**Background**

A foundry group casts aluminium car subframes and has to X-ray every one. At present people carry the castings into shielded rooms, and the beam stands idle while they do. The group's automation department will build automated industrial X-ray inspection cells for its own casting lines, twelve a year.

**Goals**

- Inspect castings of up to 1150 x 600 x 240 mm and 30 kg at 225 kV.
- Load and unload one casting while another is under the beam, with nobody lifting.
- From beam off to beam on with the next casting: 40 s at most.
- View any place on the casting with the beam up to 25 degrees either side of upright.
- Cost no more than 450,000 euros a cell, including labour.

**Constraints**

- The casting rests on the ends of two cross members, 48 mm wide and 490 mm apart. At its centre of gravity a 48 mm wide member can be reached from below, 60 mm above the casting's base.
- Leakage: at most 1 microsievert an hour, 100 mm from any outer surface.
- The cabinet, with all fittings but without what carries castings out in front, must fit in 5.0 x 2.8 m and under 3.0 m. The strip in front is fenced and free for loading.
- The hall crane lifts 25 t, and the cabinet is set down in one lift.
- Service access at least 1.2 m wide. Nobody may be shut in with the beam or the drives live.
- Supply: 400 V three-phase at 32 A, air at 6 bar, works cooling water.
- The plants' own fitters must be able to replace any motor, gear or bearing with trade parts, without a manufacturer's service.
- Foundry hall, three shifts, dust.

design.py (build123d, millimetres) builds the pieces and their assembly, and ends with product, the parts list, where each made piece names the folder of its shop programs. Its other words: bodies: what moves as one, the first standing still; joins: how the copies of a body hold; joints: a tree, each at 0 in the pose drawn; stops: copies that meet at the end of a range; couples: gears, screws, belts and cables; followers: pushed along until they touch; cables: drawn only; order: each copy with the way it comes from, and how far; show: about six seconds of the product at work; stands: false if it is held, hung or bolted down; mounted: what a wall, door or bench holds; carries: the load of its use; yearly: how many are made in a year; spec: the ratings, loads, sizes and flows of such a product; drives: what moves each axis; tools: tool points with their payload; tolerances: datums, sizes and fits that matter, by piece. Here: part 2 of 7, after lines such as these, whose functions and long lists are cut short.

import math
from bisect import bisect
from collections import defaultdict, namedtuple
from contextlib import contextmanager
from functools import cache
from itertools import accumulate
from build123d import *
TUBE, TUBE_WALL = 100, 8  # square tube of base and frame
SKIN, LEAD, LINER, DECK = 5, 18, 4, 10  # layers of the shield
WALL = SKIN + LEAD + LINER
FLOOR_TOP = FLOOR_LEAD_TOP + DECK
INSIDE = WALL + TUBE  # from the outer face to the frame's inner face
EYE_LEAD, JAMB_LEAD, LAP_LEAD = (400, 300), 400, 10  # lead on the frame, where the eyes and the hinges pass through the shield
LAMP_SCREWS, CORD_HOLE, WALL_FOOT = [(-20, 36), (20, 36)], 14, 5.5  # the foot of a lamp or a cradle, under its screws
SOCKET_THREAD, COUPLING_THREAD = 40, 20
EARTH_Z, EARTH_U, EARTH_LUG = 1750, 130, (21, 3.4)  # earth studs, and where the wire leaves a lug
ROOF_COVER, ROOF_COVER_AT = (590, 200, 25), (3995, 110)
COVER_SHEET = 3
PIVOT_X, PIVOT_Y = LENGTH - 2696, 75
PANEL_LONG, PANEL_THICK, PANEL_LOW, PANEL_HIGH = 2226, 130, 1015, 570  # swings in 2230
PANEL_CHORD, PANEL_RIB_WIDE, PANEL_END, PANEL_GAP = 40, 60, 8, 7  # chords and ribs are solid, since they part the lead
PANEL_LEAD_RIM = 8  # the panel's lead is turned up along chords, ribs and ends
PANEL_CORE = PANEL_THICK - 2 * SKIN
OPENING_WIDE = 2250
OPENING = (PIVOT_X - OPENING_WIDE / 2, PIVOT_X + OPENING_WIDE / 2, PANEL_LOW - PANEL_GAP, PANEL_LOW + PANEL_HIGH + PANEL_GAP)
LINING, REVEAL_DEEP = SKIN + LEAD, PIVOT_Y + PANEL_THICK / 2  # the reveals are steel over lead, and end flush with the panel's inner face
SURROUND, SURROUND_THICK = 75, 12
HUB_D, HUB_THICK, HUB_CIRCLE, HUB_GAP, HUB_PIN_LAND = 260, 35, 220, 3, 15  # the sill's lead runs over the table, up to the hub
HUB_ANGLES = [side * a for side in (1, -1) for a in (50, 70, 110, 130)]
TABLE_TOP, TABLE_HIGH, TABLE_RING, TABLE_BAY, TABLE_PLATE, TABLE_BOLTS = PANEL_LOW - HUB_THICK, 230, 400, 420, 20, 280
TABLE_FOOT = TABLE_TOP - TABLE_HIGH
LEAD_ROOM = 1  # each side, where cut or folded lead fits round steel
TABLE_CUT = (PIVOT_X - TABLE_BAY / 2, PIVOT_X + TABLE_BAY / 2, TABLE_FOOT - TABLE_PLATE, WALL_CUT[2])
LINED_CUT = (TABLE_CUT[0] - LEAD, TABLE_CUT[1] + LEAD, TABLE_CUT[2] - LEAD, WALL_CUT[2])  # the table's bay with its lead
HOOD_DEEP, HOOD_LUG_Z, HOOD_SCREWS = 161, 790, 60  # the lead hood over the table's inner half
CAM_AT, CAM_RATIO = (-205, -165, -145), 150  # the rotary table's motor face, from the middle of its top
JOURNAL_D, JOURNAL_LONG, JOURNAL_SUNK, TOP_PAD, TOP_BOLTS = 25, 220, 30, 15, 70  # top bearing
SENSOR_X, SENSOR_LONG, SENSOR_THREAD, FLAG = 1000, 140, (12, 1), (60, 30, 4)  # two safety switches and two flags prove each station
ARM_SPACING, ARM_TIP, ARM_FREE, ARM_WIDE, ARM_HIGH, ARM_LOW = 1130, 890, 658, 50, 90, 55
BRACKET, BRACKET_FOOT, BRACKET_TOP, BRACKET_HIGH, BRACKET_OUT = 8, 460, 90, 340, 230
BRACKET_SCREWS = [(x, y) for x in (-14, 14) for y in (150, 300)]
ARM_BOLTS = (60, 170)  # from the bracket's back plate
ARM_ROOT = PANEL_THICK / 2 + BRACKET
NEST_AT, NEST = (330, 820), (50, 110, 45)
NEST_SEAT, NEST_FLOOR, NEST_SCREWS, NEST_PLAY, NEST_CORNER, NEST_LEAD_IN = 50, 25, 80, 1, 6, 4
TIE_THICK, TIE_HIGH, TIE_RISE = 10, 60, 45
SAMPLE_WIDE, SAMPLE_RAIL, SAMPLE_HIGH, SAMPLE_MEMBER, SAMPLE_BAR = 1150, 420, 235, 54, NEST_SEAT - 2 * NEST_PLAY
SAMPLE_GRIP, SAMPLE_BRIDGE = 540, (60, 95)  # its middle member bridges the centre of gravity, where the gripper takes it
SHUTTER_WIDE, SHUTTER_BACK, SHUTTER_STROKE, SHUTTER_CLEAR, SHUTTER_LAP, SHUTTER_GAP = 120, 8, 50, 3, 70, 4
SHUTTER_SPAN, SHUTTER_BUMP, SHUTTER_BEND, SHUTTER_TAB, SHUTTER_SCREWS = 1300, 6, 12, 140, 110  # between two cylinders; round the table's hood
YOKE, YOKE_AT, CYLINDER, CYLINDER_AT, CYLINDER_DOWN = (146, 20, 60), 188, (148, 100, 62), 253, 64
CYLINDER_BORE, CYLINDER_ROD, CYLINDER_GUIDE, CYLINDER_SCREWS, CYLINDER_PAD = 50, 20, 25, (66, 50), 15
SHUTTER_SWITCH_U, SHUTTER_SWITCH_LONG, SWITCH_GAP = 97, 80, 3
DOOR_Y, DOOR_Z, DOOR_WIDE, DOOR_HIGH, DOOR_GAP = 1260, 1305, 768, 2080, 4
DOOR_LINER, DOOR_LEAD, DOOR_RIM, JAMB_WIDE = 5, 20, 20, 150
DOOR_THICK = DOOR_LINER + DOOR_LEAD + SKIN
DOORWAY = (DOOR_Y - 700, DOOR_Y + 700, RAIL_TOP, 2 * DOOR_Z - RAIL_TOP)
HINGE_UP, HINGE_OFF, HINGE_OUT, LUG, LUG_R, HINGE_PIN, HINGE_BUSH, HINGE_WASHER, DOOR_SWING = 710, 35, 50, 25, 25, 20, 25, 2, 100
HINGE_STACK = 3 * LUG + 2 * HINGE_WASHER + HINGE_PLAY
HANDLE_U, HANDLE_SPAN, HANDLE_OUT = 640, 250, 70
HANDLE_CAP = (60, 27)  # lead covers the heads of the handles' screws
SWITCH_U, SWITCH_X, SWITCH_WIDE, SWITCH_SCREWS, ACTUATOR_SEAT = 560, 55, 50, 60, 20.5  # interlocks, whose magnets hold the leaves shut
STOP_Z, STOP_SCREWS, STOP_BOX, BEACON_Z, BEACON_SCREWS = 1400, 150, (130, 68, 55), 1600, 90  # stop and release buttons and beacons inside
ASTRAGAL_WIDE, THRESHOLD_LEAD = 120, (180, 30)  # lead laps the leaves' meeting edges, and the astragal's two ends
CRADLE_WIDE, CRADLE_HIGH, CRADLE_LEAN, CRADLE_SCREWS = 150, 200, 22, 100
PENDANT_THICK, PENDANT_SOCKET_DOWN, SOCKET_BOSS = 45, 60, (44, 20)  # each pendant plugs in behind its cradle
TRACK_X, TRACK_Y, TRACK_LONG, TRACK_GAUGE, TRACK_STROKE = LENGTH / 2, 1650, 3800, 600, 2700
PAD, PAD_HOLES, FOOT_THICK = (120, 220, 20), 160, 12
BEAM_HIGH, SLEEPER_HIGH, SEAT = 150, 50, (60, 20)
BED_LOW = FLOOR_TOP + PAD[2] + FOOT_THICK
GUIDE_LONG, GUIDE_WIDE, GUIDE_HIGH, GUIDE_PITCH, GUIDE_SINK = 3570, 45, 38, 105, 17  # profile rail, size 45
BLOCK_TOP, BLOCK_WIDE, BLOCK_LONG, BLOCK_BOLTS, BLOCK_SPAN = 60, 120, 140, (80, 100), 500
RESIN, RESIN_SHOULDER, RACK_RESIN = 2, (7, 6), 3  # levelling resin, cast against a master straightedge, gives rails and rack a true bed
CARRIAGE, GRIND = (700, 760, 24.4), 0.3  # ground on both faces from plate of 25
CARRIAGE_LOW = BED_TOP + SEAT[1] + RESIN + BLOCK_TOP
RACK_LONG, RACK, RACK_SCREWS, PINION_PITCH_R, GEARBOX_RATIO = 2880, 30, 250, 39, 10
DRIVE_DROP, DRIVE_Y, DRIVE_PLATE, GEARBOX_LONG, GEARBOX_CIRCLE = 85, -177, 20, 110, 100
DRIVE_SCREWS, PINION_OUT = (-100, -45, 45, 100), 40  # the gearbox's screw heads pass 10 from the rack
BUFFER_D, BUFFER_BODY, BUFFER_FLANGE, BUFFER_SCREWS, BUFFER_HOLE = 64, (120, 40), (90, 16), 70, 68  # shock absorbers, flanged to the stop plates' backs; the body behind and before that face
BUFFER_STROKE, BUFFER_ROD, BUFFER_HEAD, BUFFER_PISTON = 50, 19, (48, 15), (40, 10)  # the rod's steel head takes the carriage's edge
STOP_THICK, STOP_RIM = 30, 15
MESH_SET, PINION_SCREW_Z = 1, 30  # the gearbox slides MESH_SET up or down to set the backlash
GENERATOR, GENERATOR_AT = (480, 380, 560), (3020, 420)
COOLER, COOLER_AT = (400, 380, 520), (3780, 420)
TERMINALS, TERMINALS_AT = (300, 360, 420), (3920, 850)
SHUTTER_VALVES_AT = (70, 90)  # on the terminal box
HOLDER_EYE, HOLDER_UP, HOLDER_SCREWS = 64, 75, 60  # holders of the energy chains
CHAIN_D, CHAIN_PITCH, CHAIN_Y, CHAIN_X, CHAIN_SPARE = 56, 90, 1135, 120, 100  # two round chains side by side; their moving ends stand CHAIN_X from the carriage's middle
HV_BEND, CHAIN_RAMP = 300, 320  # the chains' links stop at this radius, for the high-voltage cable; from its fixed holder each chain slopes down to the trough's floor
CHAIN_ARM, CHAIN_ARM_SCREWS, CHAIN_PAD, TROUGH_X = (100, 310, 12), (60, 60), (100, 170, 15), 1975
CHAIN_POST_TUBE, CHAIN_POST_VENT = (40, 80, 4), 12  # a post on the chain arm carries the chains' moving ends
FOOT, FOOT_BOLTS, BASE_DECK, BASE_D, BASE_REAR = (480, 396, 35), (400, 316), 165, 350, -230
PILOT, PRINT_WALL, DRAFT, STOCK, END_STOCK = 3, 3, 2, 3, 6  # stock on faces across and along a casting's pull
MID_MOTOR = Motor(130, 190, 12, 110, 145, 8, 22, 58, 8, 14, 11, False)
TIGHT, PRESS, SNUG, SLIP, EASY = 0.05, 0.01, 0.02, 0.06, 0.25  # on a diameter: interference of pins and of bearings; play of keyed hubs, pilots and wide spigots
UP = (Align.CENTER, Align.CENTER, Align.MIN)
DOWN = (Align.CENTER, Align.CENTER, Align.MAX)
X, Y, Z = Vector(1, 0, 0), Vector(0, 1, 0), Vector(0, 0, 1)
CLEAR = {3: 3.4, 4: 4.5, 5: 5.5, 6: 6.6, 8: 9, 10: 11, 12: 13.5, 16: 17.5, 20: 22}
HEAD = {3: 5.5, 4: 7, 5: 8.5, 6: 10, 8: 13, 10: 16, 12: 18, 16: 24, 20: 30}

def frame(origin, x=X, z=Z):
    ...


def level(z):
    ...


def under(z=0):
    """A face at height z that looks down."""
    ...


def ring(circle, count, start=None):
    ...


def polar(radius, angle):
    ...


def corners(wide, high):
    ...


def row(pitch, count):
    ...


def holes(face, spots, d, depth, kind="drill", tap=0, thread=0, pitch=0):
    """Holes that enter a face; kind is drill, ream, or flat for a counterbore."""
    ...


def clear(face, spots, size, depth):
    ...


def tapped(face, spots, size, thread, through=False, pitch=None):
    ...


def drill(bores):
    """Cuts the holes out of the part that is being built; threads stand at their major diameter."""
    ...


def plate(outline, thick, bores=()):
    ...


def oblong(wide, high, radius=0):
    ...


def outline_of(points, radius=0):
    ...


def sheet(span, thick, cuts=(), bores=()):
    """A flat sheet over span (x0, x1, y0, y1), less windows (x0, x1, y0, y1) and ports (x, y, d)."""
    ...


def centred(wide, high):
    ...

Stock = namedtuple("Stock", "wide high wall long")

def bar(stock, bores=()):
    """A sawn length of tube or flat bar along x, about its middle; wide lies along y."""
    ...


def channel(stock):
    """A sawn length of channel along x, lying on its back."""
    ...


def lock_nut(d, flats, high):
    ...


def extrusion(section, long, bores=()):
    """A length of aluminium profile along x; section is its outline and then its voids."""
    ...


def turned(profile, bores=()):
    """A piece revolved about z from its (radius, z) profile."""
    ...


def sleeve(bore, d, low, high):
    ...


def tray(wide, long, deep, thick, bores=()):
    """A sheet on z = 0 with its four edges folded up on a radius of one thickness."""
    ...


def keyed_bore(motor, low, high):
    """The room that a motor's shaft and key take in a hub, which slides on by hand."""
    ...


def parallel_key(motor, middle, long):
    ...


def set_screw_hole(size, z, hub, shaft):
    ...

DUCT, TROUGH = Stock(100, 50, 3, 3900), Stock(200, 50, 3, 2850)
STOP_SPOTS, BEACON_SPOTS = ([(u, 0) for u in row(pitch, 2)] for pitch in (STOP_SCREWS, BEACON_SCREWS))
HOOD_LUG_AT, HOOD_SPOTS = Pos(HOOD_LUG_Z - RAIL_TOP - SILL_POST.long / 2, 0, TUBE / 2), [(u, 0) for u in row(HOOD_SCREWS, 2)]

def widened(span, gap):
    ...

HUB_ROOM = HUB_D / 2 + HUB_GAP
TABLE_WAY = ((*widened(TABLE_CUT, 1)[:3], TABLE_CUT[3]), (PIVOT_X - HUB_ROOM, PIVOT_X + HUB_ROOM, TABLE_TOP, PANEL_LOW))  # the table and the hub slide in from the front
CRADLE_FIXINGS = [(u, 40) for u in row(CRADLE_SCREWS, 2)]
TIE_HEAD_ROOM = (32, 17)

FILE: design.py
def make_earth_lug():
    long, high = EARTH_LUG
    with BuildPart() as lug:
        with BuildSketch():
            Circle(6.25)
            Rectangle(long - 8, 6, align=(Align.MIN, Align.CENTER))
            Circle(4.2, mode=Mode.SUBTRACT)
        extrude(amount=2)
        with BuildSketch(Plane.YZ.offset(long)):
            with Locations((0, high)):
                Circle(high - 0.1)
        extrude(amount=-9)
    return lug.part


def make_wall_grommet():
    r = CORD_HOLE / 2 + 0.2
    return turned([(5, -WALL), (r, -WALL), (r, 0), (10, 0), (10, 3), (5, 3)])


def make_roof_cover():
    return tray(*ROOF_COVER, COVER_SHEET)


# ---------------------------------------------------------------- The opening

def make_surround():
    return sheet(widened(OPENING, SURROUND), SURROUND_THICK, (OPENING, *TABLE_WAY))


# Reveals and their lead are drawn about the panel's axis.
HEAD_REVEAL_HOLES = tapped(level(SKIN), [(-SENSOR_X, 0), (SENSOR_X, 0)], SENSOR_THREAD[0], SKIN, True, SENSOR_THREAD[1])
REVEAL_Y, REVEAL_LEAD_Y = (-PIVOT_Y, REVEAL_DEEP - PIVOT_Y), (SKIN + LEAD - PIVOT_Y, REVEAL_DEEP - PIVOT_Y)
REVEAL_END, OPENING_HIGH = OPENING_WIDE / 2 + SKIN, OPENING[3] - OPENING[2]
HUB_CUTS = [(0, 0, 2 * HUB_ROOM), (-HUB_ROOM, HUB_ROOM, -HUB_ROOM, 0)]


def make_head_reveal():
    return sheet((-REVEAL_END, REVEAL_END, *REVEAL_Y), SKIN, [(0, 0, JOURNAL_D + 5)], HEAD_REVEAL_HOLES)


def make_head_lead():
    return sheet((-REVEAL_END - LEAD, REVEAL_END + LEAD, *REVEAL_LEAD_Y), LEAD, [(0, 0, JOURNAL_D + 5), (-SENSOR_X, 0, 14), (SENSOR_X, 0, 14)])


def make_sill_reveal():
    return sheet((-REVEAL_END, 0, *REVEAL_Y), SKIN, HUB_CUTS)


def make_sill_lead():
    return sheet((-REVEAL_END - LEAD, 0, *REVEAL_LEAD_Y), LEAD, HUB_CUTS)


def make_jamb_reveal():
    return sheet(centred(OPENING_HIGH, REVEAL_DEEP), SKIN)


def make_reveal_lead():
    return sheet(centred(OPENING_HIGH + 2 * SKIN, REVEAL_DEEP - SKIN - LEAD), LEAD)


def make_table_plate():
    """Its two wings reach through the bay's lead to the sill posts."""
    with BuildPart() as part:
        with BuildSketch():
            Rectangle(TABLE_BAY - 2 * LEAD_ROOM, TABLE_RING - 60)
            with Locations((0, sum(REVEAL_LEAD_Y) / 2)):
                Rectangle(TABLE_BAY + 2 * LEAD, REVEAL_DEEP - SKIN - LEAD)
            with Locations(*corners(TABLE_BOLTS, TABLE_BOLTS)):
                Circle(CLEAR[16] / 2 + 0.25, mode=Mode.SUBTRACT)
        extrude(amount=TABLE_PLATE)
    return part.part


def make_bay_side_lead():
    return sheet(centred(TABLE_CUT[3] - TABLE_FOOT, REVEAL_DEEP - SKIN - LEAD), LEAD)


def make_bay_floor_lead():
    return sheet((-TABLE_BAY / 2 - LEAD, TABLE_BAY / 2 + LEAD, *REVEAL_LEAD_Y), LEAD, [(-TUBE / 2 - LEAD_ROOM, TUBE / 2 + LEAD_ROOM, -PIVOT_Y, INSIDE - PIVOT_Y)])


# The table's hood: its back lies on z = 0, and y is up.
HOOD = (TABLE_BAY + 2 * (LEAD + COVER_SHEET), LINED_CUT[3] - LINED_CUT[2] + 2 * (LEAD + COVER_SHEET), HOOD_DEEP)
HOOD_BITE = frame((0, HOOD[1] / 2, HOOD_DEEP + REVEAL_DEEP - PIVOT_Y), X, Y)  # on the hub's axis
HOOD_LUG = Stock(70, 25, 0, 100)
HOOD_LUG_OFF = LEAD + TUBE / 2 + (TABLE_BAY - HOOD[0] - HOOD_LUG.wide) / 2  # from the lug's middle to its screws
HOOD_LUG_HOLES = clear(Pos(0, HOOD_LUG_OFF, HOOD_LUG.high / 2), HOOD_SPOTS, 8, HOOD_LUG.high)
TABLE_HOOD_HOLES = holes(HOOD_BITE, [(0, 0)], 2 * HUB_ROOM, COVER_SHEET + LEAD)


def make_table_hood():
    return tray(*HOOD, COVER_SHEET, TABLE_HOOD_HOLES)


def make_table_hood_lead():
    wide, high = (size - 2 * COVER_SHEET for size in HOOD[:2])
    with BuildPart() as lining:
        with Locations(level(COVER_SHEET)):
            Box(wide, high, HOOD_DEEP - COVER_SHEET, align=UP)
        chamfer(lining.edges().group_by(Axis.Z)[0], COVER_SHEET)
        with Locations(level(COVER_SHEET + LEAD)):
            Box(wide - 2 * LEAD, high - 2 * LEAD, HOOD_DEEP, align=UP, mode=Mode.SUBTRACT)
        drill(TABLE_HOOD_HOLES)
    return lining.part


def make_hood_lug():
    return bar(HOOD_LUG, HOOD_LUG_HOLES)


BEARING_PAD_HOLES = tapped(level(TOP_PAD), corners(TOP_BOLTS, TOP_BOLTS), 10, TOP_PAD, True)


def make_bearing_pad():
    return sheet(centred(130, 94), TOP_PAD, [(0, 0, JOURNAL_D + 5)], BEARING_PAD_HOLES)


def make_top_bearing_housing():
    with BuildPart() as housing:
        extrude(oblong(95, 95, 12), amount=14)
        Cone(35, 32, 27, align=UP)
        Cylinder(17.05, 27, align=UP, mode=Mode.SUBTRACT)
        with Locations(level(10)):
            Cylinder(21.05, 12.1, align=UP, mode=Mode.SUBTRACT)
        drill(holes(level(14), corners(TOP_BOLTS, TOP_BOLTS), 12, 14))
    return housing.part


RING_SCREW_Z = 31.5
TOP_BEARING_RING_HOLES = set_screw_hole(6, RING_SCREW_Z, 34, JOURNAL_D)


def make_top_bearing_ring():
    return turned([(JOURNAL_D / 2, 2), (17, 2), (17, 10.05), (21, 10.05), (21, 22.05), (17, 22.05), (17, 36), (JOURNAL_D / 2, 36)], TOP_BEARING_RING_HOLES)


def threaded_switch(long):
    """It is screwed to its distance from the flag, and locked by a nut."""
    return turned([(0, 0), (SENSOR_THREAD[0] / 2, 0), (SENSOR_THREAD[0] / 2, long), (0, long)])


def make_proximity_switch():
    return threaded_switch(SENSOR_LONG)


def make_switch_nut():
    return lock_nut(SENSOR_THREAD[0], 15, 2.5)


# ---------------------------------------------------------------- Shutters: y leaves the opening's edge, z points into the cabinet

LONG_SHUTTER, SHORT_SHUTTER = OPENING_WIDE + 2 * SHUTTER_LAP, OPENING_HIGH + 2 * SHUTTER_LAP
SHUTTER_EDGE, SHUTTER_SPOTS = SHUTTER_CLEAR + SHUTTER_WIDE, [(u, YOKE_AT) for u in row(SHUTTER_SCREWS, 2)]
BUMP_HALF, BUMP_DEEP = HOOD[0] / 2 + SHUTTER_BUMP, HOOD_DEEP + SHUTTER_BUMP - SHUTTER_GAP
CYLINDER_SPOTS, SHUTTER_SWITCH_SPOT = [(u, CYLINDER_AT + v) for u, v in corners(*CYLINDER_SCREWS)], (SHUTTER_SWITCH_U, YOKE_AT - SHUTTER_STROKE)
CYLINDER_AXIS = frame((0, 0, CYLINDER[2] / 2 - CYLINDER_DOWN), X, Y)
PISTON_LONG, PISTON_AT = 20, CYLINDER_AT + CYLINDER[1] / 2 - 35
SHUTTER_ROD_HOLES = tapped(level(0), SHUTTER_SPOTS, 8, 16)
CYLINDER_PAD_HOLES = (tapped(level(CYLINDER_PAD), CYLINDER_SPOTS, 8, CYLINDER_PAD, True)
                      + tapped(level(CYLINDER_PAD), [SHUTTER_SWITCH_SPOT], SENSOR_THREAD[0], CYLINDER_PAD, True, SENSOR_THREAD[1]))


def shutter_outline(long, tabs):
    """The bar, and a tab to each cylinder's yoke; a finger on the tab covers its switch when the shutter is shut."""
    top = YOKE_AT + YOKE[1] / 2
    with BuildSketch() as outline:
        with Locations((0, SHUTTER_CLEAR)):
            Rectangle(long, SHUTTER_WIDE, align=(Align.CENTER, Align.MIN))
        with Locations(*[(x, top) for x in tabs]):
            Rectangle(SHUTTER_TAB, top - SHUTTER_EDGE, align=(Align.CENTER, Align.MAX))
            Rectangle(SHUTTER_SWITCH_U + 15, YOKE[1], align=(Align.MIN, Align.MAX))
        with Locations(*[(x + u, v) for x in tabs for u, v in SHUTTER_SPOTS]):
            Circle(CLEAR[8] / 2, mode=Mode.SUBTRACT)
    return outline.sketch


def shutter_lead(long):
    return sheet((-long / 2, long / 2, SHUTTER_CLEAR, SHUTTER_EDGE), LEAD)


def round_the_hood(inner, outer, flank=BUMP_HALF):
    """A layer of the sill's shutter, between two distances from its front face."""
    with BuildPart() as band:
        with BuildSketch(Plane.XZ.offset(-SHUTTER_EDGE)) as plan:
            for out_by, mode in ((outer, Mode.ADD), (inner, Mode.SUBTRACT)):
                half = [(LONG_SHUTTER / 2, -10), (LONG_SHUTTER / 2, out_by), (flank + out_by, out_by), (flank + out_by, BUMP_DEEP + out_by)]
                with BuildSketch(mode=Mode.PRIVATE) as side:
                    add(outline_of(half + [(-x, z) for x, z in half[::-1]]))
                    for z, radius in ((BUMP_DEEP + out_by, SHUTTER_BEND + out_by), (out_by, SHUTTER_BEND + SHUTTER_BACK - out_by)):
                        if radius > 0:
                            fillet([v for v in side.vertices() if abs(v.Y - z) < 0.01 and abs(abs(v.X) - flank - out_by) < 0.01], radius)
                add(side.sketch, mode=mode)
        extrude(plan.sketch, amount=SHUTTER_WIDE, dir=-Y)
    return band.part


def make_head_shutter():
    return plate(shutter_outline(LONG_SHUTTER, row(SHUTTER_SPAN, 2)), SHUTTER_BACK)


def make_head_shutter_lead():
    return shutter_lead(LONG_SHUTTER)


def make_sill_shutter():
    with BuildPart() as shutter:
        extrude(shutter_outline(LONG_SHUTTER, row(SHUTTER_SPAN, 2)), amount=SHUTTER_BACK)
        Box(2 * (BUMP_HALF + SHUTTER_BEND + SHUTTER_BACK), 4 * SHUTTER_EDGE, 4 * SHUTTER_BACK, mode=Mode.SUBTRACT)
        add(round_the_hood(0, SHUTTER_BACK))
    return shutter.part


def make_sill_shutter_lead():
    return round_the_hood(SHUTTER_BACK, SHUTTER_BACK + LEAD, BUMP_HALF + LEAD_ROOM)


def make_end_shutter():
    return plate(shutter_outline(SHORT_SHUTTER, [0]), SHUTTER_BACK)


def make_end_shutter_lead():
    return shutter_lead(SHORT_SHUTTER)


def make_cylinder_pad():
    return sheet((-CYLINDER[0] / 2 - 10, SHUTTER_SWITCH_U + 18, LINING + TUBE, CYLINDER_AT + CYLINDER[1] / 2 + 7), CYLINDER_PAD, bores=CYLINDER_PAD_HOLES)


def cylinder_rods(play, back):
    """Piston rod and guide rods, from the yoke; the piston reaches back toward it."""
    start = YOKE_AT + YOKE[1] / 2
    with Locations(CYLINDER_AXIS * level(start)):
        Cylinder(CYLINDER_ROD / 2 + play, PISTON_AT - start, align=UP, mode=Mode.SUBTRACT if play else Mode.ADD)
        with Locations(*[(u, 0) for u in row(SHUTTER_SCREWS, 2)]):
            Cylinder(CYLINDER_GUIDE / 2 + play, CYLINDER[1] + 25, align=UP, mode=Mode.SUBTRACT if play else Mode.ADD)
    with Locations(CYLINDER_AXIS * level(PISTON_AT - back)):
        Cylinder(CYLINDER_BORE / 2 + play, PISTON_LONG + back, align=UP, mode=Mode.SUBTRACT if play else Mode.ADD)


def make_shutter_cylinder():
    with BuildPart() as case:
        with Locations((0, CYLINDER_AT, -CYLINDER_DOWN)):
            Box(*CYLINDER, align=UP)
        cylinder_rods(0.05, SHUTTER_STROKE)
        drill(clear(level(CYLINDER[2] - CYLINDER_DOWN), CYLINDER_SPOTS, 8, CYLINDER[2]))
    return case.part


def make_shutter_rod():
    with BuildPart() as rod:
        with Locations((0, YOKE_AT, 0)):
            Box(*YOKE, align=DOWN)
        cylinder_rods(0, 0)
        drill(SHUTTER_ROD_HOLES)
    return rod.part


def make_shutter_switch():
    return threaded_switch(SHUTTER_SWITCH_LONG)


# ---------------------------------------------------------------- Service doors: x runs from the hinge edge, z outward

HANDLE_PORTS = [(HANDLE_U, v, CLEAR[8]) for v in row(HANDLE_SPAN, 2)]
DOOR_SPAN = (0, DOOR_WIDE, -DOOR_HIGH / 2, DOOR_HIGH / 2)
DOOR_ROOM = (DOOR_RIM, DOOR_WIDE - DOOR_RIM, DOOR_RIM - DOOR_HIGH / 2, DOOR_HIGH / 2 - DOOR_RIM)
ACTUATOR_V = DOORWAY[3] - DOOR_Z - 16
DOOR_LINER_HOLES = tapped(level(DOOR_LINER), [(SWITCH_U + u, v) for u in row(SWITCH_SCREWS, 2) for v in (-ACTUATOR_V, ACTUATOR_V)], 4, DOOR_LINER, True)
LUG_NOSE = frame((0, LUG_R, LUG / 2), X, Y)
WALL_LUG_HOLES = holes(level(LUG), [(0, 0)], HINGE_PIN, LUG, "ream") + tapped(LUG_NOSE, [(0, 0)], 6, LUG_R - HINGE_PIN / 2 + 1, True)
DOOR_LUG_HOLES = holes(level(LUG), [(0, 0)], HINGE_BUSH, LUG, "ream")
HINGE_PIN_R = (HINGE_PIN - 0.1) / 2  # it slides in by hand, and a set screw holds it
HINGE_PIN_PROFILE = [(0, -HINGE_STACK - 3), (HINGE_PIN_R - 1, -HINGE_STACK - 3), (HINGE_PIN_R, -HINGE_STACK - 1), (HINGE_PIN_R, 0), (15, 0), (15, 7), (14, 8), (0, 8)]


def make_door_skin():
    return sheet(DOOR_SPAN, SKIN, HANDLE_PORTS)


def make_door_rim():
    return sheet(DOOR_SPAN, DOOR_LEAD, [DOOR_ROOM])


def make_door_lead():
    return sheet(DOOR_ROOM, DOOR_LEAD, HANDLE_PORTS)


def make_door_liner():
    return sheet(DOOR_SPAN, DOOR_LINER, HANDLE_PORTS, DOOR_LINER_HOLES)


ASTRAGAL = Stock(ASTRAGAL_WIDE, SKIN, 0, DOORWAY[3] - DOORWAY[2] - 10)  # carries the lead that laps the gap between the leaves


def make_astragal():
    return bar(ASTRAGAL)


def make_astragal_lead():
    return sheet(centred(ASTRAGAL.long, ASTRAGAL.wide), LEAD)


def make_threshold_lead():
    return plate(oblong(THRESHOLD_LEAD[0], LEAD), THRESHOLD_LEAD[1])


def make_handle_lead():
    side, thick = HANDLE_CAP
    return plate(oblong(side, side), thick, holes(under(), [(0, 0)], HEAD[8] + 2, thick - LEAD))


def make_jamb_lead():
    """An angle round the jamb's two faces that look into the cabinet."""
    y, z = JAMB_WIDE / 2, TUBE / 2
    return extrusion([[(y, z), (y, z + LAP_LEAD), (-y - LAP_LEAD, z + LAP_LEAD), (-y - LAP_LEAD, -z), (-y, -z), (-y, z)]], JAMB_LEAD)


def make_wall_lug():
    with BuildPart() as lug:
        with BuildSketch():
            Circle(LUG_R)
            Rectangle(2 * LUG_R, HINGE_OUT + WALL, align=(Align.CENTER, Align.MAX))
        extrude(amount=LUG)
        drill(WALL_LUG_HOLES)
    return lug.part


def make_door_lug():
    """Its heel meets the wall when the leaf has swung wide."""
    seat, swing = DOOR_THICK - HINGE_OUT, math.radians(DOOR_SWING)
    heel = (HINGE_OUT + LUG_R * math.cos(swing)) / math.sin(swing)
    points = [(-heel, LUG_R), (-heel + 4, 8), (-16, seat), (HINGE_OFF + 110, seat), (HINGE_OFF + 110, seat + 14), (HINGE_OFF + 10, LUG_R)]
    return plate(outline_of(points), LUG, DOOR_LUG_HOLES)


def make_hinge_pin():
    return turned(HINGE_PIN_PROFILE)


def make_hinge_bush():
    return sleeve(HINGE_PIN, HINGE_BUSH + TIGHT, 0, LUG)


def make_hinge_washer():
    return sleeve(HINGE_PIN + 0.5, 36, 0, HINGE_WASHER)


HANDLE_HOLES = tapped(under(), [(0, v) for v in row(HANDLE_SPAN, 2)], 8, 20)


def make_door_handle():
    with BuildPart() as handle:
        with BuildLine(Plane.YZ) as bow:
            FilletPolyline((-HANDLE_SPAN / 2, 0), (-HANDLE_SPAN / 2, HANDLE_OUT), (HANDLE_SPAN / 2, HANDLE_OUT), (HANDLE_SPAN / 2, 0), radius=35)
        with BuildSketch():
            with Locations((0, -HANDLE_SPAN / 2)):
                Circle(15)
        sweep(path=bow.line)
        drill(HANDLE_HOLES)
    return handle.part


def switch_block(wide, long, high, size, seat):
    where = [(u, 0) for u in row(SWITCH_SCREWS, 2)]
    with BuildPart() as block:
        extrude(oblong(long, wide, 3), amount=high)
        drill(clear(level(high), where, size, high) + holes(level(high), where, HEAD[size] + 1, high - seat))
    return block.part


def make_interlock_switch():
    return switch_block(SWITCH_WIDE, 88, 28, 5, 28)


def make_interlock_actuator():
    return switch_block(24, 88, SWITCH_X - SWITCH_WIDE / 2, 4, ACTUATOR_SEAT)


def make_stop_station():
    long, wide, high = STOP_BOX
    with BuildPart() as station:
        extrude(oblong(STOP_SCREWS + 16, wide, 6), amount=8)
        extrude(oblong(long, wide, 6), amount=high)
        with Locations(*[(u, 0, high) for u in row(long / 2, 2)]):
            Cylinder(14, 13, align=UP)  # the lower one frees the doors, and signs the cell as searched
        with Locations((long / 4, 0, high + 13)):
            Cone(20, 16, 14, align=UP)
        drill(clear(level(8), STOP_SPOTS, 5, 8))
    return station.part


def make_beacon():
    with BuildPart() as beacon:
        extrude(oblong(BEACON_SCREWS + 16, 68, 6), amount=8)
        Cylinder(34, 45, align=UP)  # horn
        Cylinder(30, 100, align=UP)  # flashing lamp and work light
        fillet(beacon.edges().sort_by(Axis.Z)[-1], 20)
        drill(clear(level(8), BEACON_SPOTS, 5, 8))
    return beacon.part


# ---------------------------------------------------------------- Lamps and pendants: z leaves the wall, y is up

def make_lamp_base():
    with BuildPart() as base:
        with Locations((0, 8)):
            add(plate(oblong(60, 76, 8), WALL_FOOT))
        extrude(oblong(40, 40, 8), amount=50)
        with Locations(frame((0, -22, 52), X, Y)):
            add(turned([(0, 0), (40, 0), (40, 26), (30, 44), (0, 48)]))
        drill(clear(level(WALL_FOOT), LAMP_SCREWS, 4, WALL_FOOT))
    return base.part


def make_lamp_dome():
    with BuildPart() as dome:
        with Locations(frame((0, -22, 52), X, -Y)):
            Cylinder(37, 62, align=UP)
        fillet(dome.edges().sort_by(Axis.Y)[0], 26)
    return dome.part


CRADLE_FACE = Pos(0, -CRADLE_HIGH / 2, 125) * Rot(-CRADLE_LEAN, 0, 0)  # the foot of the slope on which a pendant lies


def make_pendant_cradle():
    with BuildPart() as cradle:
        Box(CRADLE_WIDE, CRADLE_HIGH - 20, WALL_FOOT, align=UP)
        with Locations(CRADLE_FACE):
            Box(70, CRADLE_HIGH, 5, align=(Align.CENTER, Align.MIN, Align.MAX))
        with Locations(CRADLE_FACE * level(-5)):
            Box(CRADLE_WIDE, 6, PENDANT_THICK + 22, align=(Align.CENTER, Align.MAX, Align.MIN))
        with Locations(CRADLE_FACE * level(PENDANT_THICK + 12)):
            Box(CRADLE_WIDE, 16, 5, align=(Align.CENTER, Align.MIN, Align.MIN))
        low, high = [(CRADLE_FACE * Pos(0, y, -3)).position for y in (0, CRADLE_HIGH - 10)]
        with BuildSketch(Plane.YZ.offset(-33), Plane.YZ.offset(28)):
            add(outline_of([(low.Y + 14, 2), (high.Y, 2), (high.Y, high.Z), (low.Y, low.Z)]))
        extrude(amount=5)
        with Locations((0, -PENDANT_SOCKET_DOWN)):  # a hollow boss for the socket and its nut
            Cylinder(SOCKET_BOSS[0] / 2, SOCKET_BOSS[1], align=UP)
            Cylinder(SOCKET_BOSS[0] / 2 - PRINT_WALL, SOCKET_BOSS[1] - PRINT_WALL, align=UP, mode=Mode.SUBTRACT)
            Cylinder(COUPLING_THREAD / 2 + 0.3, SOCKET_BOSS[1], align=UP, mode=Mode.SUBTRACT)
        drill(clear(level(WALL_FOOT), CRADLE_FIXINGS, 4, WALL_FOOT))
    return cradle.part


def make_pendant_socket():
    r = COUPLING_THREAD / 2
    return turned([(0, -10), (r, -10), (r, 0), (13, 0), (13, 3), (11, 3), (11, 16), (9, 16), (9, 6), (0, 6)])


def make_operator_pendant():
    with BuildPart() as pendant:
        with Locations((0, 145, 0)):
            add(plate(oblong(200, 290, 36), PENDANT_THICK))
        fillet(pendant.edges().group_by(Axis.Z)[-1], 8)
        with Locations((0, 135, PENDANT_THICK)):
            Box(140, 190, 3, align=DOWN, mode=Mode.SUBTRACT)
        with Locations((55, 260, PENDANT_THICK)):
            Cylinder(16, 22, align=UP)  # stop button
        with Locations((-55, 21, PENDANT_THICK)):
            Cylinder(10, 6, align=UP)  # key switch for the beam
        with BuildSketch():
            with Locations((-22, 256)):
                SlotOverall(100, 28)  # handle
        extrude(amount=PENDANT_THICK, mode=Mode.SUBTRACT)
    return pendant.part


def make_operator_screen():
    with BuildPart() as screen:
        with Locations((0, 135, PENDANT_THICK - 3)):
            Box(137, 187, 2.5, align=UP)
    return screen.part


def make_teach_pendant():
    with BuildPart() as pendant:
        extrude(outline_of([(-110, 0), (175, 0), (175, 150), (120, 235), (-110, 200)], 32), amount=PENDANT_THICK)
        fillet(pendant.edges().group_by(Axis.Z)[-1], 8)
        with Locations((-5, 105, PENDANT_THICK)):
            Box(150, 130, 3, align=DOWN, mode=Mode.SUBTRACT)
        with Locations((120, 190, PENDANT_THICK)):
            Cylinder(22, 36, align=UP)  # stop button
        with Locations((130, 45, PENDANT_THICK)):
            Cone(12, 22, 70, align=UP)  # joystick
    return pendant.part


def make_teach_screen():
    with BuildPart() as screen:
        with Locations((-5, 105, PENDANT_THICK - 3)):
            Box(147, 127, 2.5, align=UP)
    return screen.part


# ---------------------------------------------------------------- Revolving panel and its fixtures

PANEL_CHORD_STOCK = TOP_CHORD = Stock(PANEL_CORE, PANEL_CHORD, 0, PANEL_LONG - 2 * PANEL_END)
PANEL_RIB = Stock(PANEL_CORE, PANEL_RIB_WIDE, 0, PANEL_HIGH - 2 * PANEL_CHORD)
BRACKET_LOW = ARM_LOW - BRACKET
JOURNAL_SCREW_Z, JOURNAL_SCREW_WAY = PANEL_HIGH - JOURNAL_SUNK / 2, 26  # a set screw holds the journal, through the outer face
JOURNAL_SCREW_FACE = frame((0, -PANEL_CORE / 2, PANEL_CHORD / 2 - JOURNAL_SUNK / 2), X, -Y)
TOP_CHORD_HOLES = (holes(level(PANEL_CHORD / 2), [(0, 0)], JOURNAL_D, JOURNAL_SUNK, "ream") + holes(JOURNAL_SCREW_FACE, [(0, 0)], 10.2, JOURNAL_SCREW_WAY)
                   + tapped(JOURNAL_SCREW_FACE * level(-JOURNAL_SCREW_WAY), [(0, 0)], 10, (PANEL_CORE - JOURNAL_D) / 2 - JOURNAL_SCREW_WAY + 2, True))
RIB_SPOTS = [(BRACKET_LOW + y - PANEL_HIGH / 2, x) for x, y in BRACKET_SCREWS]
PANEL_RIB_HOLES = [b for side in (1, -1) for b in tapped(frame((0, side * PANEL_CORE / 2, 0), X, Y * side), RIB_SPOTS, 10, 16)]
HUB_SPOTS = [polar(HUB_CIRCLE / 2, a) for a in HUB_ANGLES]
HUB_PINS = [polar(HUB_CIRCLE / 2, a) for a in (90, -90)]
PANEL_HUB_HOLES = (clear(level(HUB_THICK), HUB_SPOTS, 12, HUB_THICK) + holes(level(HUB_THICK), HUB_PINS, 14, HUB_THICK - HUB_PIN_LAND, "flat")
                   + holes(under(), HUB_PINS[1:], 10, HUB_PIN_LAND, "ream"))
HUB_SLOT = (12, 10 + SNUG)  # for the second pin
PANEL_HUB_PROFILE = [(0, 0), (HUB_D / 2 - 1, 0), (HUB_D / 2, 1), (HUB_D / 2, HUB_THICK - 1), (HUB_D / 2 - 1, HUB_THICK), (0, HUB_THICK)]
JOURNAL_R = JOURNAL_D / 2 - SNUG  # it slides into chord and bearing
JOURNAL_HOLES = tapped(level(JOURNAL_LONG), [(0, 0)], 10, 16)  # for a puller
JOURNAL_PROFILE = [(0, 0), (JOURNAL_R - 1, 0), (JOURNAL_R, 2), (JOURNAL_R, JOURNAL_LONG - 2), (JOURNAL_R - 1, JOURNAL_LONG), (0, JOURNAL_LONG)]


def make_bottom_chord():
    return bar(PANEL_CHORD_STOCK)

def make_top_chord():
    return bar(TOP_CHORD, TOP_CHORD_HOLES)


def make_panel_rib():
    return bar(PANEL_RIB, PANEL_RIB_HOLES)


def make_panel_face():
    ports = [(side * ARM_SPACING / 2 + x, BRACKET_LOW + y, CLEAR[10] + 1) for side in (-1, 1) for x, y in BRACKET_SCREWS]
    return sheet((-TOP_CHORD.long / 2, TOP_CHORD.long / 2, 0, PANEL_HIGH), SKIN, ports + [(0, JOURNAL_SCREW_Z, CLEAR[10] + 1)])


def make_panel_end():
    return sheet(centred(PANEL_THICK, PANEL_HIGH), PANEL_END)


OUTER_BAY = (TOP_CHORD.long - ARM_SPACING - PANEL_RIB_WIDE) / 2


def panel_lead(long):
    with BuildPart() as lining:
        Box(long, PANEL_RIB.long, PANEL_CORE, align=UP)
        with Locations(level(LEAD)):
            Box(long - 2 * PANEL_LEAD_RIM, PANEL_RIB.long - 2 * PANEL_LEAD_RIM, PANEL_CORE, align=UP, mode=Mode.SUBTRACT)
    return lining.part


def make_middle_panel_lead():
    return panel_lead(ARM_SPACING - PANEL_RIB_WIDE)


def make_outer_panel_lead():
    return panel_lead(OUTER_BAY)


def make_panel_hub():
    with BuildPart() as hub:
        add(turned(PANEL_HUB_PROFILE, PANEL_HUB_HOLES))
        with BuildSketch():
            with Locations(HUB_PINS[1]):
                SlotOverall(*HUB_SLOT, rotation=90)
        extrude(amount=HUB_PIN_LAND, mode=Mode.SUBTRACT)
    return hub.part


def make_journal():
    return turned(JOURNAL_PROFILE, JOURNAL_HOLES)


PULL_DOWEL_HOLES = tapped(level(28), [(0, 0)], 6, 10)


def make_pull_dowel():
    with BuildPart() as dowel:
        add(make_dowel(10, 28))
        drill(PULL_DOWEL_HOLES)
    return dowel.part


def make_station_flag():
    return plate(oblong(*FLAG[:2], 4), FLAG[2])


def make_bracket_back():
    outline = outline_of([(-BRACKET_FOOT / 2, 0), (BRACKET_FOOT / 2, 0), (BRACKET_FOOT / 2, 30), (BRACKET_TOP / 2, BRACKET_HIGH), (-BRACKET_TOP / 2, BRACKET_HIGH),
                          (-BRACKET_FOOT / 2, 30)])
    return plate(outline, BRACKET, clear(level(BRACKET), BRACKET_SCREWS, 10, BRACKET))


def make_bracket_shelf():
    return plate(outline_of([(-BRACKET_FOOT / 2, 0), (BRACKET_FOOT / 2, 0), (BRACKET_FOOT / 2, 15), (BRACKET_TOP / 2, BRACKET_OUT), (-BRACKET_TOP / 2, BRACKET_OUT),
                             (-BRACKET_FOOT / 2, 15)]), BRACKET)


def make_bracket_gusset():
    high = BRACKET_HIGH - BRACKET
    outline = outline_of([(0, 0), (BRACKET_OUT, 0), (BRACKET_OUT, ARM_HIGH), (ARM_TIP - ARM_FREE - ARM_ROOT, ARM_HIGH), (15, high), (0, high)])
    return plate(outline, BRACKET, clear(level(BRACKET), [(u, ARM_HIGH / 2) for u in ARM_BOLTS], 10, BRACKET))


def grooved(wide, high, across, upright, half_slot=4):
    """The outline of a profile with slots at these places on its faces."""
    w, h = wide / 2, high / 2
    slot = lambda at: [(at - half_slot, 0), (at - half_slot, 5), (at + half_slot, 5), (at + half_slot, 0)]
    half = [(-w, -h)] + [(u, -h + v) for at in across for u, v in slot(at)] + [(w, -h)] + [(w - v, u) for at in upright for u, v in slot(at)]
    return half + [(-u, -v) for u, v in half]


def void(wide, high, cut, shift=0):
    w, h = wide / 2, high / 2
    return [(u, v + shift) for u, v in ((-w + cut, -h), (w - cut, -h), (w, -h + cut), (w, h - cut), (w - cut, h), (-w + cut, h), (-w, h - cut), (-w, -h + cut))]


SUPPORT_ARM_LONG = ARM_TIP - ARM_ROOT
SUPPORT_ARM_SECTION = [grooved(ARM_WIDE, ARM_HIGH, (), (-22, 22)), void(30, 46, 4)]
TIE_SCREWS = 68
SUPPORT_ARM_HOLES = (clear(frame((-SUPPORT_ARM_LONG / 2, ARM_WIDE / 2, 0), X, Y), [(u, 0) for u in ARM_BOLTS], 10, ARM_WIDE)
                     + tapped(Pos(-SUPPORT_ARM_LONG / 2 - ARM_ROOT, 0, ARM_HIGH / 2), [(at + u, 0) for at in NEST_AT for u in row(NEST_SCREWS, 2)], 6, 16)
                     + tapped(frame((SUPPORT_ARM_LONG / 2, 0, 0), Y, X), [(0, v) for v in row(TIE_SCREWS, 2)], 6, 13))
NEST_HOLES = clear(level(NEST[2]), [(0, v) for v in row(NEST_SCREWS, 2)], 6, NEST[2])
NEST_END = (SAMPLE_WIDE - ARM_SPACING) / 2 + NEST_PLAY


def make_support_arm():
    return extrusion(SUPPORT_ARM_SECTION, SUPPORT_ARM_LONG, SUPPORT_ARM_HOLES)


def make_nest():
    """A pocket for the end of a cross member, open toward the fixture's middle."""
    with BuildPart() as nest:
        Box(*NEST, align=UP)
        for z, high, taper in ((NEST_FLOOR, NEST[2], 0), (NEST[2] - NEST_LEAD_IN, NEST_LEAD_IN, -45)):
            with BuildSketch(Plane.XY.offset(z)):
                with Locations((NEST_END, 0)):
                    RectangleRounded(NEST[0], NEST_SEAT, NEST_CORNER, align=(Align.MAX, Align.CENTER))
            extrude(amount=high, taper=taper, mode=Mode.SUBTRACT)
        drill(NEST_HOLES)
    return nest.part


def make_tie_bar():
    end, inner, top = (ARM_SPACING + ARM_WIDE) / 2, (ARM_SPACING - ARM_WIDE) / 2, ARM_HIGH / 2
    with BuildPart() as tie:
        with BuildSketch():
            with BuildLine():
                Polyline((-inner, top - TIE_HIGH), (-inner, -top), (-end, -top), (-end, top), (-inner, top))
                ThreePointArc((-inner, top), (0, top + TIE_RISE), (inner, top))
                Polyline((inner, top), (end, top), (end, -top), (inner, -top), (inner, top - TIE_HIGH))
                ThreePointArc((inner, top - TIE_HIGH), (0, top - TIE_HIGH + TIE_RISE), (-inner, top - TIE_HIGH))
            make_face()
        extrude(amount=TIE_THICK)
        drill(TIE_BAR_HOLES)
    return tie.part


TIE_BAR_HOLES = holes(level(TIE_THICK), corners(ARM_SPACING, TIE_SCREWS), 7, TIE_THICK)


def make_sample_casting():
    """A car's subframe: two arched side members, a lower one between them and two cross members; y runs out from the panel."""
    (near, far), (under_bridge, bridge) = NEST_AT, SAMPLE_BRIDGE
    arch = outline_of([(near - 70, 0), (far + 25, 0), (far + 25, 45), (540, SAMPLE_HIGH), (385, SAMPLE_HIGH), (near - 70, 110)], 18)
    window = outline_of([(near - 10, 45), (far - 90, 45), (520, SAMPLE_HIGH - 45), (400, SAMPLE_HIGH - 45), (near - 10, 100)], 12)
    with BuildPart() as casting:
        with BuildSketch(*[Plane.YZ.offset(x - SAMPLE_MEMBER / 2) for x in row(2 * SAMPLE_RAIL, 2)]):
            add(arch)
            add(window, mode=Mode.SUBTRACT)
        extrude(amount=SAMPLE_MEMBER)
        with Locations((0, near, 0), (0, far, 0)):
            add(plate(oblong(SAMPLE_WIDE, SAMPLE_BAR, NEST_CORNER + 2), 22))
        with BuildSketch(Plane.XY.offset(4)):
            add(outline_of([(-SAMPLE_RAIL, near), (SAMPLE_RAIL, near), (SAMPLE_RAIL, 620), (200, 500), (-200, 500), (-SAMPLE_RAIL, 620)]))
            with Locations((-300, 440), (0, 430), (300, 440)):
                SlotOverall(170, 70, mode=Mode.SUBTRACT)
        extrude(amount=10)
        with BuildSketch(Plane.YZ):
            add(outline_of([(near - 15, 12), (near + 20, 12), (SAMPLE_GRIP - 80, under_bridge), (SAMPLE_GRIP + 80, under_bridge), (far - 20, 12), (far + 15, 12), (far + 15, 30),
                            (SAMPLE_GRIP + 85, bridge), (SAMPLE_GRIP - 85, bridge), (near - 15, 30)]))
        extrude(amount=SAMPLE_BAR / 2, both=True)
    return casting.part


# The rotary table: its origin is the middle of its top face.
CAM_FACE = frame(CAM_AT, Y, X) * Rot(0, 0, 180)
TABLE_CASE_HOLES = tapped(under(-TABLE_HIGH), corners(TABLE_BOLTS, TABLE_BOLTS), 16, 28) + tapped(CAM_FACE * under(), ring(MID_MOTOR.circle, 4), 8, 18)
TABLE_DIAL_HOLES = tapped(level(0), HUB_SPOTS, 12, 24) + holes(level(0), HUB_PINS, 10, 15)
CAM_PROFILE = [(0, 8), (24, 8), (24, 120), (45, 120), (45, 290), (24, 290), (24, 360), (0, 360)]
DIAL_PROFILE = [(0, 0), (150, 0), (150, -40), (170, -40), (170, -60), (150, -60), (150, -90), (119, -90), (119, -185), (0, -185)]


def grown(profile, gap):
    """The room in which a revolved part runs."""
    with BuildPart() as room:
        with BuildSketch(Plane.XZ):
            offset(outline_of(profile), amount=gap, kind=Kind.INTERSECTION)
            Rectangle(2000, 2000, align=(Align.MIN, Align.CENTER), mode=Mode.INTERSECT)
        revolve(axis=Axis.Z)
    return room.part


def make_rotary_table_case():
    with BuildPart() as case:
        with Locations(level(-TABLE_HIGH)):
            Cylinder(TABLE_RING / 2, TABLE_HIGH - 15, align=UP)
            Box(TABLE_BAY - 6, 190, TABLE_HIGH - 17, align=UP)
            add(plate(oblong(TABLE_BOLTS + 60, TABLE_BOLTS + 60, 30), 50))
        with Locations(CAM_FACE):
            Cylinder(72, 380, align=UP)
            add(plate(oblong(140, 140, 14), 30))
        with Locations(*[CAM_FACE * level(z) for z in (110, 200, 290, 366)]):
            Cylinder(82, 16, align=UP)  # ribs and end cover
        with Locations(CAM_FACE * level(380)):
            Cylinder(36, 34, align=UP)
        with Locations(level(-15)):
            with PolarLocations(184, 16, 11.25):
                Cylinder(9, 9, align=UP)  # the bearing's screws
        add(grown(DIAL_PROFILE, 0.05), mode=Mode.SUBTRACT)
        with Locations(CAM_FACE):
            add(grown(CAM_PROFILE, 0.05), mode=Mode.SUBTRACT)
            Cylinder(MID_MOTOR.pilot / 2, 8, align=UP, mode=Mode.SUBTRACT)
        drill(TABLE_CASE_HOLES)
    return case.part


def make_rotary_table_dial():
    return turned(DIAL_PROFILE, TABLE_DIAL_HOLES)


def make_rotary_table_cam():
    with BuildPart() as cam:
        add(turned(CAM_PROFILE))
        add(keyed_bore(MID_MOTOR, 0, MID_MOTOR.reach + 2), mode=Mode.SUBTRACT)
    return cam.part


# ---------------------------------------------------------------- Track

TRACK_BEAM = RACK_BEAM = Stock(TUBE, BEAM_HIGH, TUBE_WALL, TRACK_LONG)
SLEEPER = Stock(TUBE, SLEEPER_HIGH, 5, TRACK_GAUGE - TUBE)
RAIL_SEAT = Stock(*SEAT, 0, GUIDE_LONG + 30)  # the bed is too long for the mill, so resin trues it
GUIDE_SPOTS = [(x, 0) for x in row(GUIDE_PITCH, GUIDE_LONG // GUIDE_PITCH)]
RACK_SPOTS = [(x, 0) for x in row(RACK_SCREWS, 12)]
RACK_Z = CARRIAGE_LOW - DRIVE_DROP - PINION_PITCH_R - RACK / 2  # the rack's middle; it is drawn up to its pitch line
RAIL_SEAT_HOLES = tapped(level(SEAT[1] / 2), GUIDE_SPOTS, 12, SEAT[1], True)
RACK_BEAM_HOLES = tapped(frame((0, TUBE / 2, RACK_Z - BED_LOW - BEAM_HIGH / 2), X, Y), RACK_SPOTS, 8, TUBE_WALL, True)
PAD_SPOTS = [(0, v) for v in row(PAD_HOLES, 2)]
FLOOR_PAD_HOLES = tapped(level(PAD[2]), PAD_SPOTS, 16, PAD[2], True)
STOP_HIGH = CARRIAGE_LOW + CARRIAGE[2] / 2 - BED_LOW
BUFFER_SPOTS = corners(BUFFER_SCREWS, BUFFER_SCREWS)
STOP_PLATE_HOLES = tapped(Pos(0, STOP_HIGH) * under(), BUFFER_SPOTS, 10, STOP_THICK, True)
BLOCK_SPOTS = corners(BLOCK_SPAN, TRACK_GAUGE)
BLOCK_SCREWS = [(x + u, y + v) for x, y in BLOCK_SPOTS for u, v in corners(*BLOCK_BOLTS)]
FOOT_PINS, FOOT_PIN_SUNK = [(-222, 122), (222, -122)], 18  # both their holes are blind, so that they can't drop out
HOLDER_SPOTS = [(u, 0) for u in row(HOLDER_SCREWS, 2)]
CHAIN_HOLDER_SPOTS = [(u, y) for y in row(CHAIN_PITCH, 2) for u, _ in HOLDER_SPOTS]
CHAIN_ARM_AT, CHAIN_ARM_OVER = Pos(CHAIN_X, CHAIN_Y - TRACK_Y), CHAIN_ARM[1] - CHAIN_PAD[1] / 2  # its origin is the middle of its two holders
CHAIN_ARM_SPOTS = [(u, CHAIN_ARM_OVER - 45 + v) for u, v in corners(*CHAIN_ARM_SCREWS)]
CHAIN_ARM_HOLES = clear(level(CHAIN_ARM[2]), CHAIN_ARM_SPOTS, 8, CHAIN_ARM[2])
TROUGH_FLOOR = FLOOR_TOP + TROUGH.wall
CHAIN_LOW = TROUGH_FLOOR + CHAIN_D / 2 + 1  # the middle of the chains' lower run
CHAIN_POST = Stock(*CHAIN_POST_TUBE, math.ceil(CHAIN_LOW + 2 * HV_BEND - HOLDER_UP - CHAIN_PAD[2] - CHAIN_ARM[2] - CARRIAGE[2] - CARRIAGE_LOW))
CHAIN_PAD_HOLES = tapped(level(CHAIN_PAD[2]), CHAIN_HOLDER_SPOTS, 8, CHAIN_PAD[2], True)
DRIVE_SPOTS, DRIVE_SUNK = [(x, DRIVE_Y - DRIVE_PLATE / 2) for x in DRIVE_SCREWS], 11
CARRIAGE_PLATE_HOLES = (clear(level(CARRIAGE[2]), BLOCK_SCREWS, 12, CARRIAGE[2]) + tapped(level(CARRIAGE[2]), corners(*FOOT_BOLTS), 20, CARRIAGE[2], True)
                        + holes(level(CARRIAGE[2]), FOOT_PINS, 12, FOOT_PIN_SUNK, "ream") + tapped(CHAIN_ARM_AT * level(CARRIAGE[2]), CHAIN_ARM_SPOTS, 8, CARRIAGE[2], True)
                        + clear(level(CARRIAGE[2]), DRIVE_SPOTS, 10, CARRIAGE[2]))
CARRIAGE_COUNTERBORES = holes(level(CARRIAGE[2]), DRIVE_SPOTS, 18, DRIVE_SUNK, "flat")
DRIVE_BRACKET_HOLES = (holes(level(DRIVE_PLATE), ring(GEARBOX_CIRCLE, 4), CLEAR[8] + 2 * MESH_SET, DRIVE_PLATE)
                       + tapped(frame((0, DRIVE_DROP, DRIVE_PLATE / 2), X, Y), [(x, 0) for x in DRIVE_SCREWS], 10, 20))
GEARBOX_SHAFT, PINION_HUB = MID_MOTOR._replace(shaft=32, key=10, reach=PINION_OUT + RACK - 3), 56
RACK_PINION_HOLES = set_screw_hole(8, PINION_SCREW_Z, PINION_HUB, GEARBOX_SHAFT.shaft)


def make_floor_pad():
    return plate(oblong(*PAD[:2], 10), PAD[2], FLOOR_PAD_HOLES + holes(level(PAD[2]), [(0, 0)], TIE_HEAD_ROOM[0], PAD[2]))


def make_bed_foot():
    return plate(oblong(*PAD[:2], 10), FOOT_THICK, holes(level(FOOT_THICK), PAD_SPOTS, 19, FOOT_THICK))


def make_track_beam():
    return bar(TRACK_BEAM)


def make_rack_beam():
    return bar(RACK_BEAM, RACK_BEAM_HOLES)


def make_sleeper():
    return bar(SLEEPER)


def make_rail_seat():
    return bar(RAIL_SEAT, RAIL_SEAT_HOLES)


def make_rail_bed():
    """Its shoulder is the rail's reference edge."""
    w, (lip, high) = GUIDE_WIDE / 2, RESIN_SHOULDER
    section = [(-w, 0), (w + lip, 0), (w + lip, RESIN + high), (w, RESIN + high), (w, RESIN), (-w, RESIN)]
    return extrusion([section], GUIDE_LONG, holes(level(RESIN), GUIDE_SPOTS, 14, RESIN))


def make_rack_bed():
    return plate(oblong(RACK_LONG, RACK), RACK_RESIN, clear(level(RACK_RESIN), RACK_SPOTS, 8, RACK_RESIN))


def make_chain_trough():
    return channel(TROUGH)


def make_chain_pad():
    return plate(oblong(*CHAIN_PAD[:2], 8), CHAIN_PAD[2], CHAIN_PAD_HOLES)


def make_chain_arm():
    return sheet((-CHAIN_ARM[0] / 2, CHAIN_ARM[0] / 2, CHAIN_ARM_OVER - CHAIN_ARM[1], CHAIN_ARM_OVER), CHAIN_ARM[2], [(0, 0, CHAIN_POST_VENT)], CHAIN_ARM_HOLES)


def make_chain_post():
    return bar(CHAIN_POST)


def make_stop_plate():
    """Its ends are welded to the webs of both beams, on both faces."""
    top = BUFFER_FLANGE[0] / 2 + STOP_RIM
    half = [(SLEEPER.long / 2, 0), (SLEEPER.long / 2, BEAM_HIGH), (top, STOP_HIGH + top)]
    return plate(outline_of(half + [(-x, y) for x, y in half[::-1]]), STOP_THICK, STOP_PLATE_HOLES + holes(level(STOP_THICK), [(0, STOP_HIGH)], BUFFER_HOLE, STOP_THICK))


def make_track_buffer():
    """Its flange bears on z = 0."""
    (behind, before), (side, thick), (piston, long) = BUFFER_BODY, BUFFER_FLANGE, BUFFER_PISTON
    with BuildPart() as case:
        with Locations(level(before)):
            Cylinder(BUFFER_D / 2, behind + before, align=DOWN)
        extrude(oblong(side, side, 8), amount=-thick)
        Cylinder(BUFFER_ROD / 2 + 0.05, before, align=UP, mode=Mode.SUBTRACT)
        Cylinder(piston / 2 + 0.05, long + BUFFER_STROKE + 5, align=DOWN, mode=Mode.SUBTRACT)
        drill(clear(level(0), BUFFER_SPOTS, 10, thick))
    return case.part


def make_buffer_rod():
    """A spring in the absorber holds it out."""
    (piston, long), (head, thick), neck = BUFFER_PISTON, BUFFER_HEAD, BUFFER_BODY[1] + BUFFER_STROKE
    return turned([(0, -long), (piston / 2, -long), (piston / 2, 0), (BUFFER_ROD / 2, 0), (BUFFER_ROD / 2, neck), (head / 2, neck), (head / 2, neck + thick), (0, neck + thick)])


def rail_section(play):
    w, waist, h = GUIDE_WIDE / 2 + play, 16.5 + play, GUIDE_HIGH
    side = [(w, -play), (w, 0.45 * h), (waist, 0.58 * h), (waist, 0.68 * h), (w, 0.8 * h), (w, h + play)]
    return [side + [(-y, z) for y, z in side[::-1]]]


def make_profile_rail():
    top = level(GUIDE_HIGH)
    return extrusion(rail_section(0), GUIDE_LONG, holes(top, GUIDE_SPOTS, 14, GUIDE_HIGH) + holes(top, GUIDE_SPOTS, 20, GUIDE_SINK))


RAIL_BLOCK_HOLES = tapped(level(BLOCK_TOP), corners(*BLOCK_BOLTS), 12, 22, True)


def make_rail_block():
    with BuildPart() as block:
        with Locations(level(BLOCK_TOP)):
            Box(100, BLOCK_WIDE, 22, align=DOWN)
        with Locations(level(9.5)):
            Box(BLOCK_LONG, 84, BLOCK_TOP - 12, align=UP)
        add(extrusion(rail_section(0.1), BLOCK_LONG), mode=Mode.SUBTRACT)
        drill(RAIL_BLOCK_HOLES)
    return block.part


def make_rack():
    side = frame((0, RACK / 2, 0), X, Y)
    return bar(Stock(RACK, RACK, 0, RACK_LONG), clear(side, RACK_SPOTS, 8, RACK) + holes(side, RACK_SPOTS, 14, 9))


def make_rack_pinion():
    """Drawn at its pitch circle."""
    teeth, r = PINION_OUT, PINION_PITCH_R - 0.1
    with BuildPart() as wheel:
        add(turned([(0, 8), (PINION_HUB / 2, 8), (PINION_HUB / 2, teeth), (r, teeth), (r, GEARBOX_SHAFT.reach), (0, GEARBOX_SHAFT.reach)], RACK_PINION_HOLES))
        add(keyed_bore(GEARBOX_SHAFT, 0, GEARBOX_SHAFT.reach), mode=Mode.SUBTRACT)
    return wheel.part


def make_carriage_plate():
    return plate(oblong(*CARRIAGE[:2], 30), CARRIAGE[2], CARRIAGE_PLATE_HOLES + CARRIAGE_COUNTERBORES)


def drive_bracket_outline(stock=0):
    """Its upper edge is milled square."""
    with BuildSketch() as outline:
        add(outline_of([(-120, DRIVE_DROP + stock), (-120, DRIVE_DROP - 20), (-65, -65), (65, -65), (120, DRIVE_DROP - 20), (120, DRIVE_DROP + stock)]))
        SlotOverall(70.4 + 2 * MESH_SET, 70.4, rotation=90, mode=Mode.SUBTRACT)
    return outline.sketch


def make_drive_bracket():
    return plate(drive_bracket_outline(), DRIVE_PLATE, DRIVE_BRACKET_HOLES)


GEARBOX_OUTPUT_PROFILE = [(0, GEARBOX_SHAFT.reach), (GEARBOX_SHAFT.shaft / 2, GEARBOX_SHAFT.reach), (GEARBOX_SHAFT.shaft / 2, -12), (38, -12), (38, -40), (12.05, -40),
                          (12.05, -24), (0, -24)]
GEARBOX_INPUT_PROFILE = [(0, -24.1), (12, -24.1), (12, -40.1), (20, -40.1), (20, -60), (28, -60), (28, -75), (20, -75), (20, 8 - GEARBOX_LONG), (0, 8 - GEARBOX_LONG)]
GEARBOX_CASE_HOLES = tapped(level(0), ring(GEARBOX_CIRCLE, 4), 8, 18) + tapped(under(-GEARBOX_LONG), ring(MID_MOTOR.circle, 4), 8, 18)


def make_gearbox_case():
    with BuildPart() as case:
        Cylinder(58, GEARBOX_LONG, align=DOWN)
        Cylinder(35, 4, align=UP)
        with Locations(level(-GEARBOX_LONG)):
            add(plate(oblong(130, 130, 12), 30))
            Cylinder(MID_MOTOR.pilot / 2, 8, align=UP, mode=Mode.SUBTRACT)
        add([grown(GEARBOX_OUTPUT_PROFILE, 0.05), grown(GEARBOX_INPUT_PROFILE, 0.05)], mode=Mode.SUBTRACT)
        drill(GEARBOX_CASE_HOLES)
    return case.part


def make_gearbox_output():
    with BuildPart() as shaft:
        add([turned(GEARBOX_OUTPUT_PROFILE), parallel_key(GEARBOX_SHAFT, 38, 50)])
    return shaft.part


def make_gearbox_input():
    with BuildPart() as sun:
        add(turned(GEARBOX_INPUT_PROFILE))
        add(keyed_bore(MID_MOTOR, -GEARBOX_LONG, MID_MOTOR.reach + 2 - GEARBOX_LONG), mode=Mode.SUBTRACT)
    return sun.part


def unit_feet(size):
    return [(side * (size[0] / 2 + 30), v) for side in (-1, 1) for _, v in PAD_SPOTS]


def floor_unit(size):
    with BuildPart() as unit:
        extrude(oblong(*size[:2], 15), amount=size[2])
        Box(size[0] + 110, PAD[1], FOOT_THICK, align=UP)
        drill(clear(level(FOOT_THICK), unit_feet(size), 16, FOOT_THICK))
    return unit.part


def make_generator():
    with BuildPart() as generator:
        add(floor_unit(GENERATOR))
        with Locations(level(GENERATOR[2])):
            Cylinder(45, 25, align=UP)  # high-voltage socket
    return generator.part


VALVE_SPOTS = corners(90, 80)
TERMINAL_BOX_HOLES = tapped(Pos(*SHUTTER_VALVES_AT, TERMINALS[2]), VALVE_SPOTS, 6, 14)


def make_terminal_box():
    with BuildPart() as box:
        add(floor_unit(TERMINALS))
        drill(TERMINAL_BOX_HOLES)
    return box.part


def make_hose_holder():
    """The hoses pass along x."""
    with BuildPart() as holder:
        extrude(oblong(HOLDER_SCREWS + 20, 30, 5), amount=8)
        Box(24, 30, HOLDER_UP - HOLDER_EYE / 2 - 2, align=UP)
        with Locations(frame((-12, 0, HOLDER_UP), Y, X)):
            add(sleeve(HOLDER_EYE, HOLDER_EYE + 14, 0, 24))
        drill(clear(level(8), HOLDER_SPOTS, 8, 8))
    return holder.part


def make_cooler():
    """It gives the tube's heat to the works' cooling water."""
    return floor_unit(COOLER)
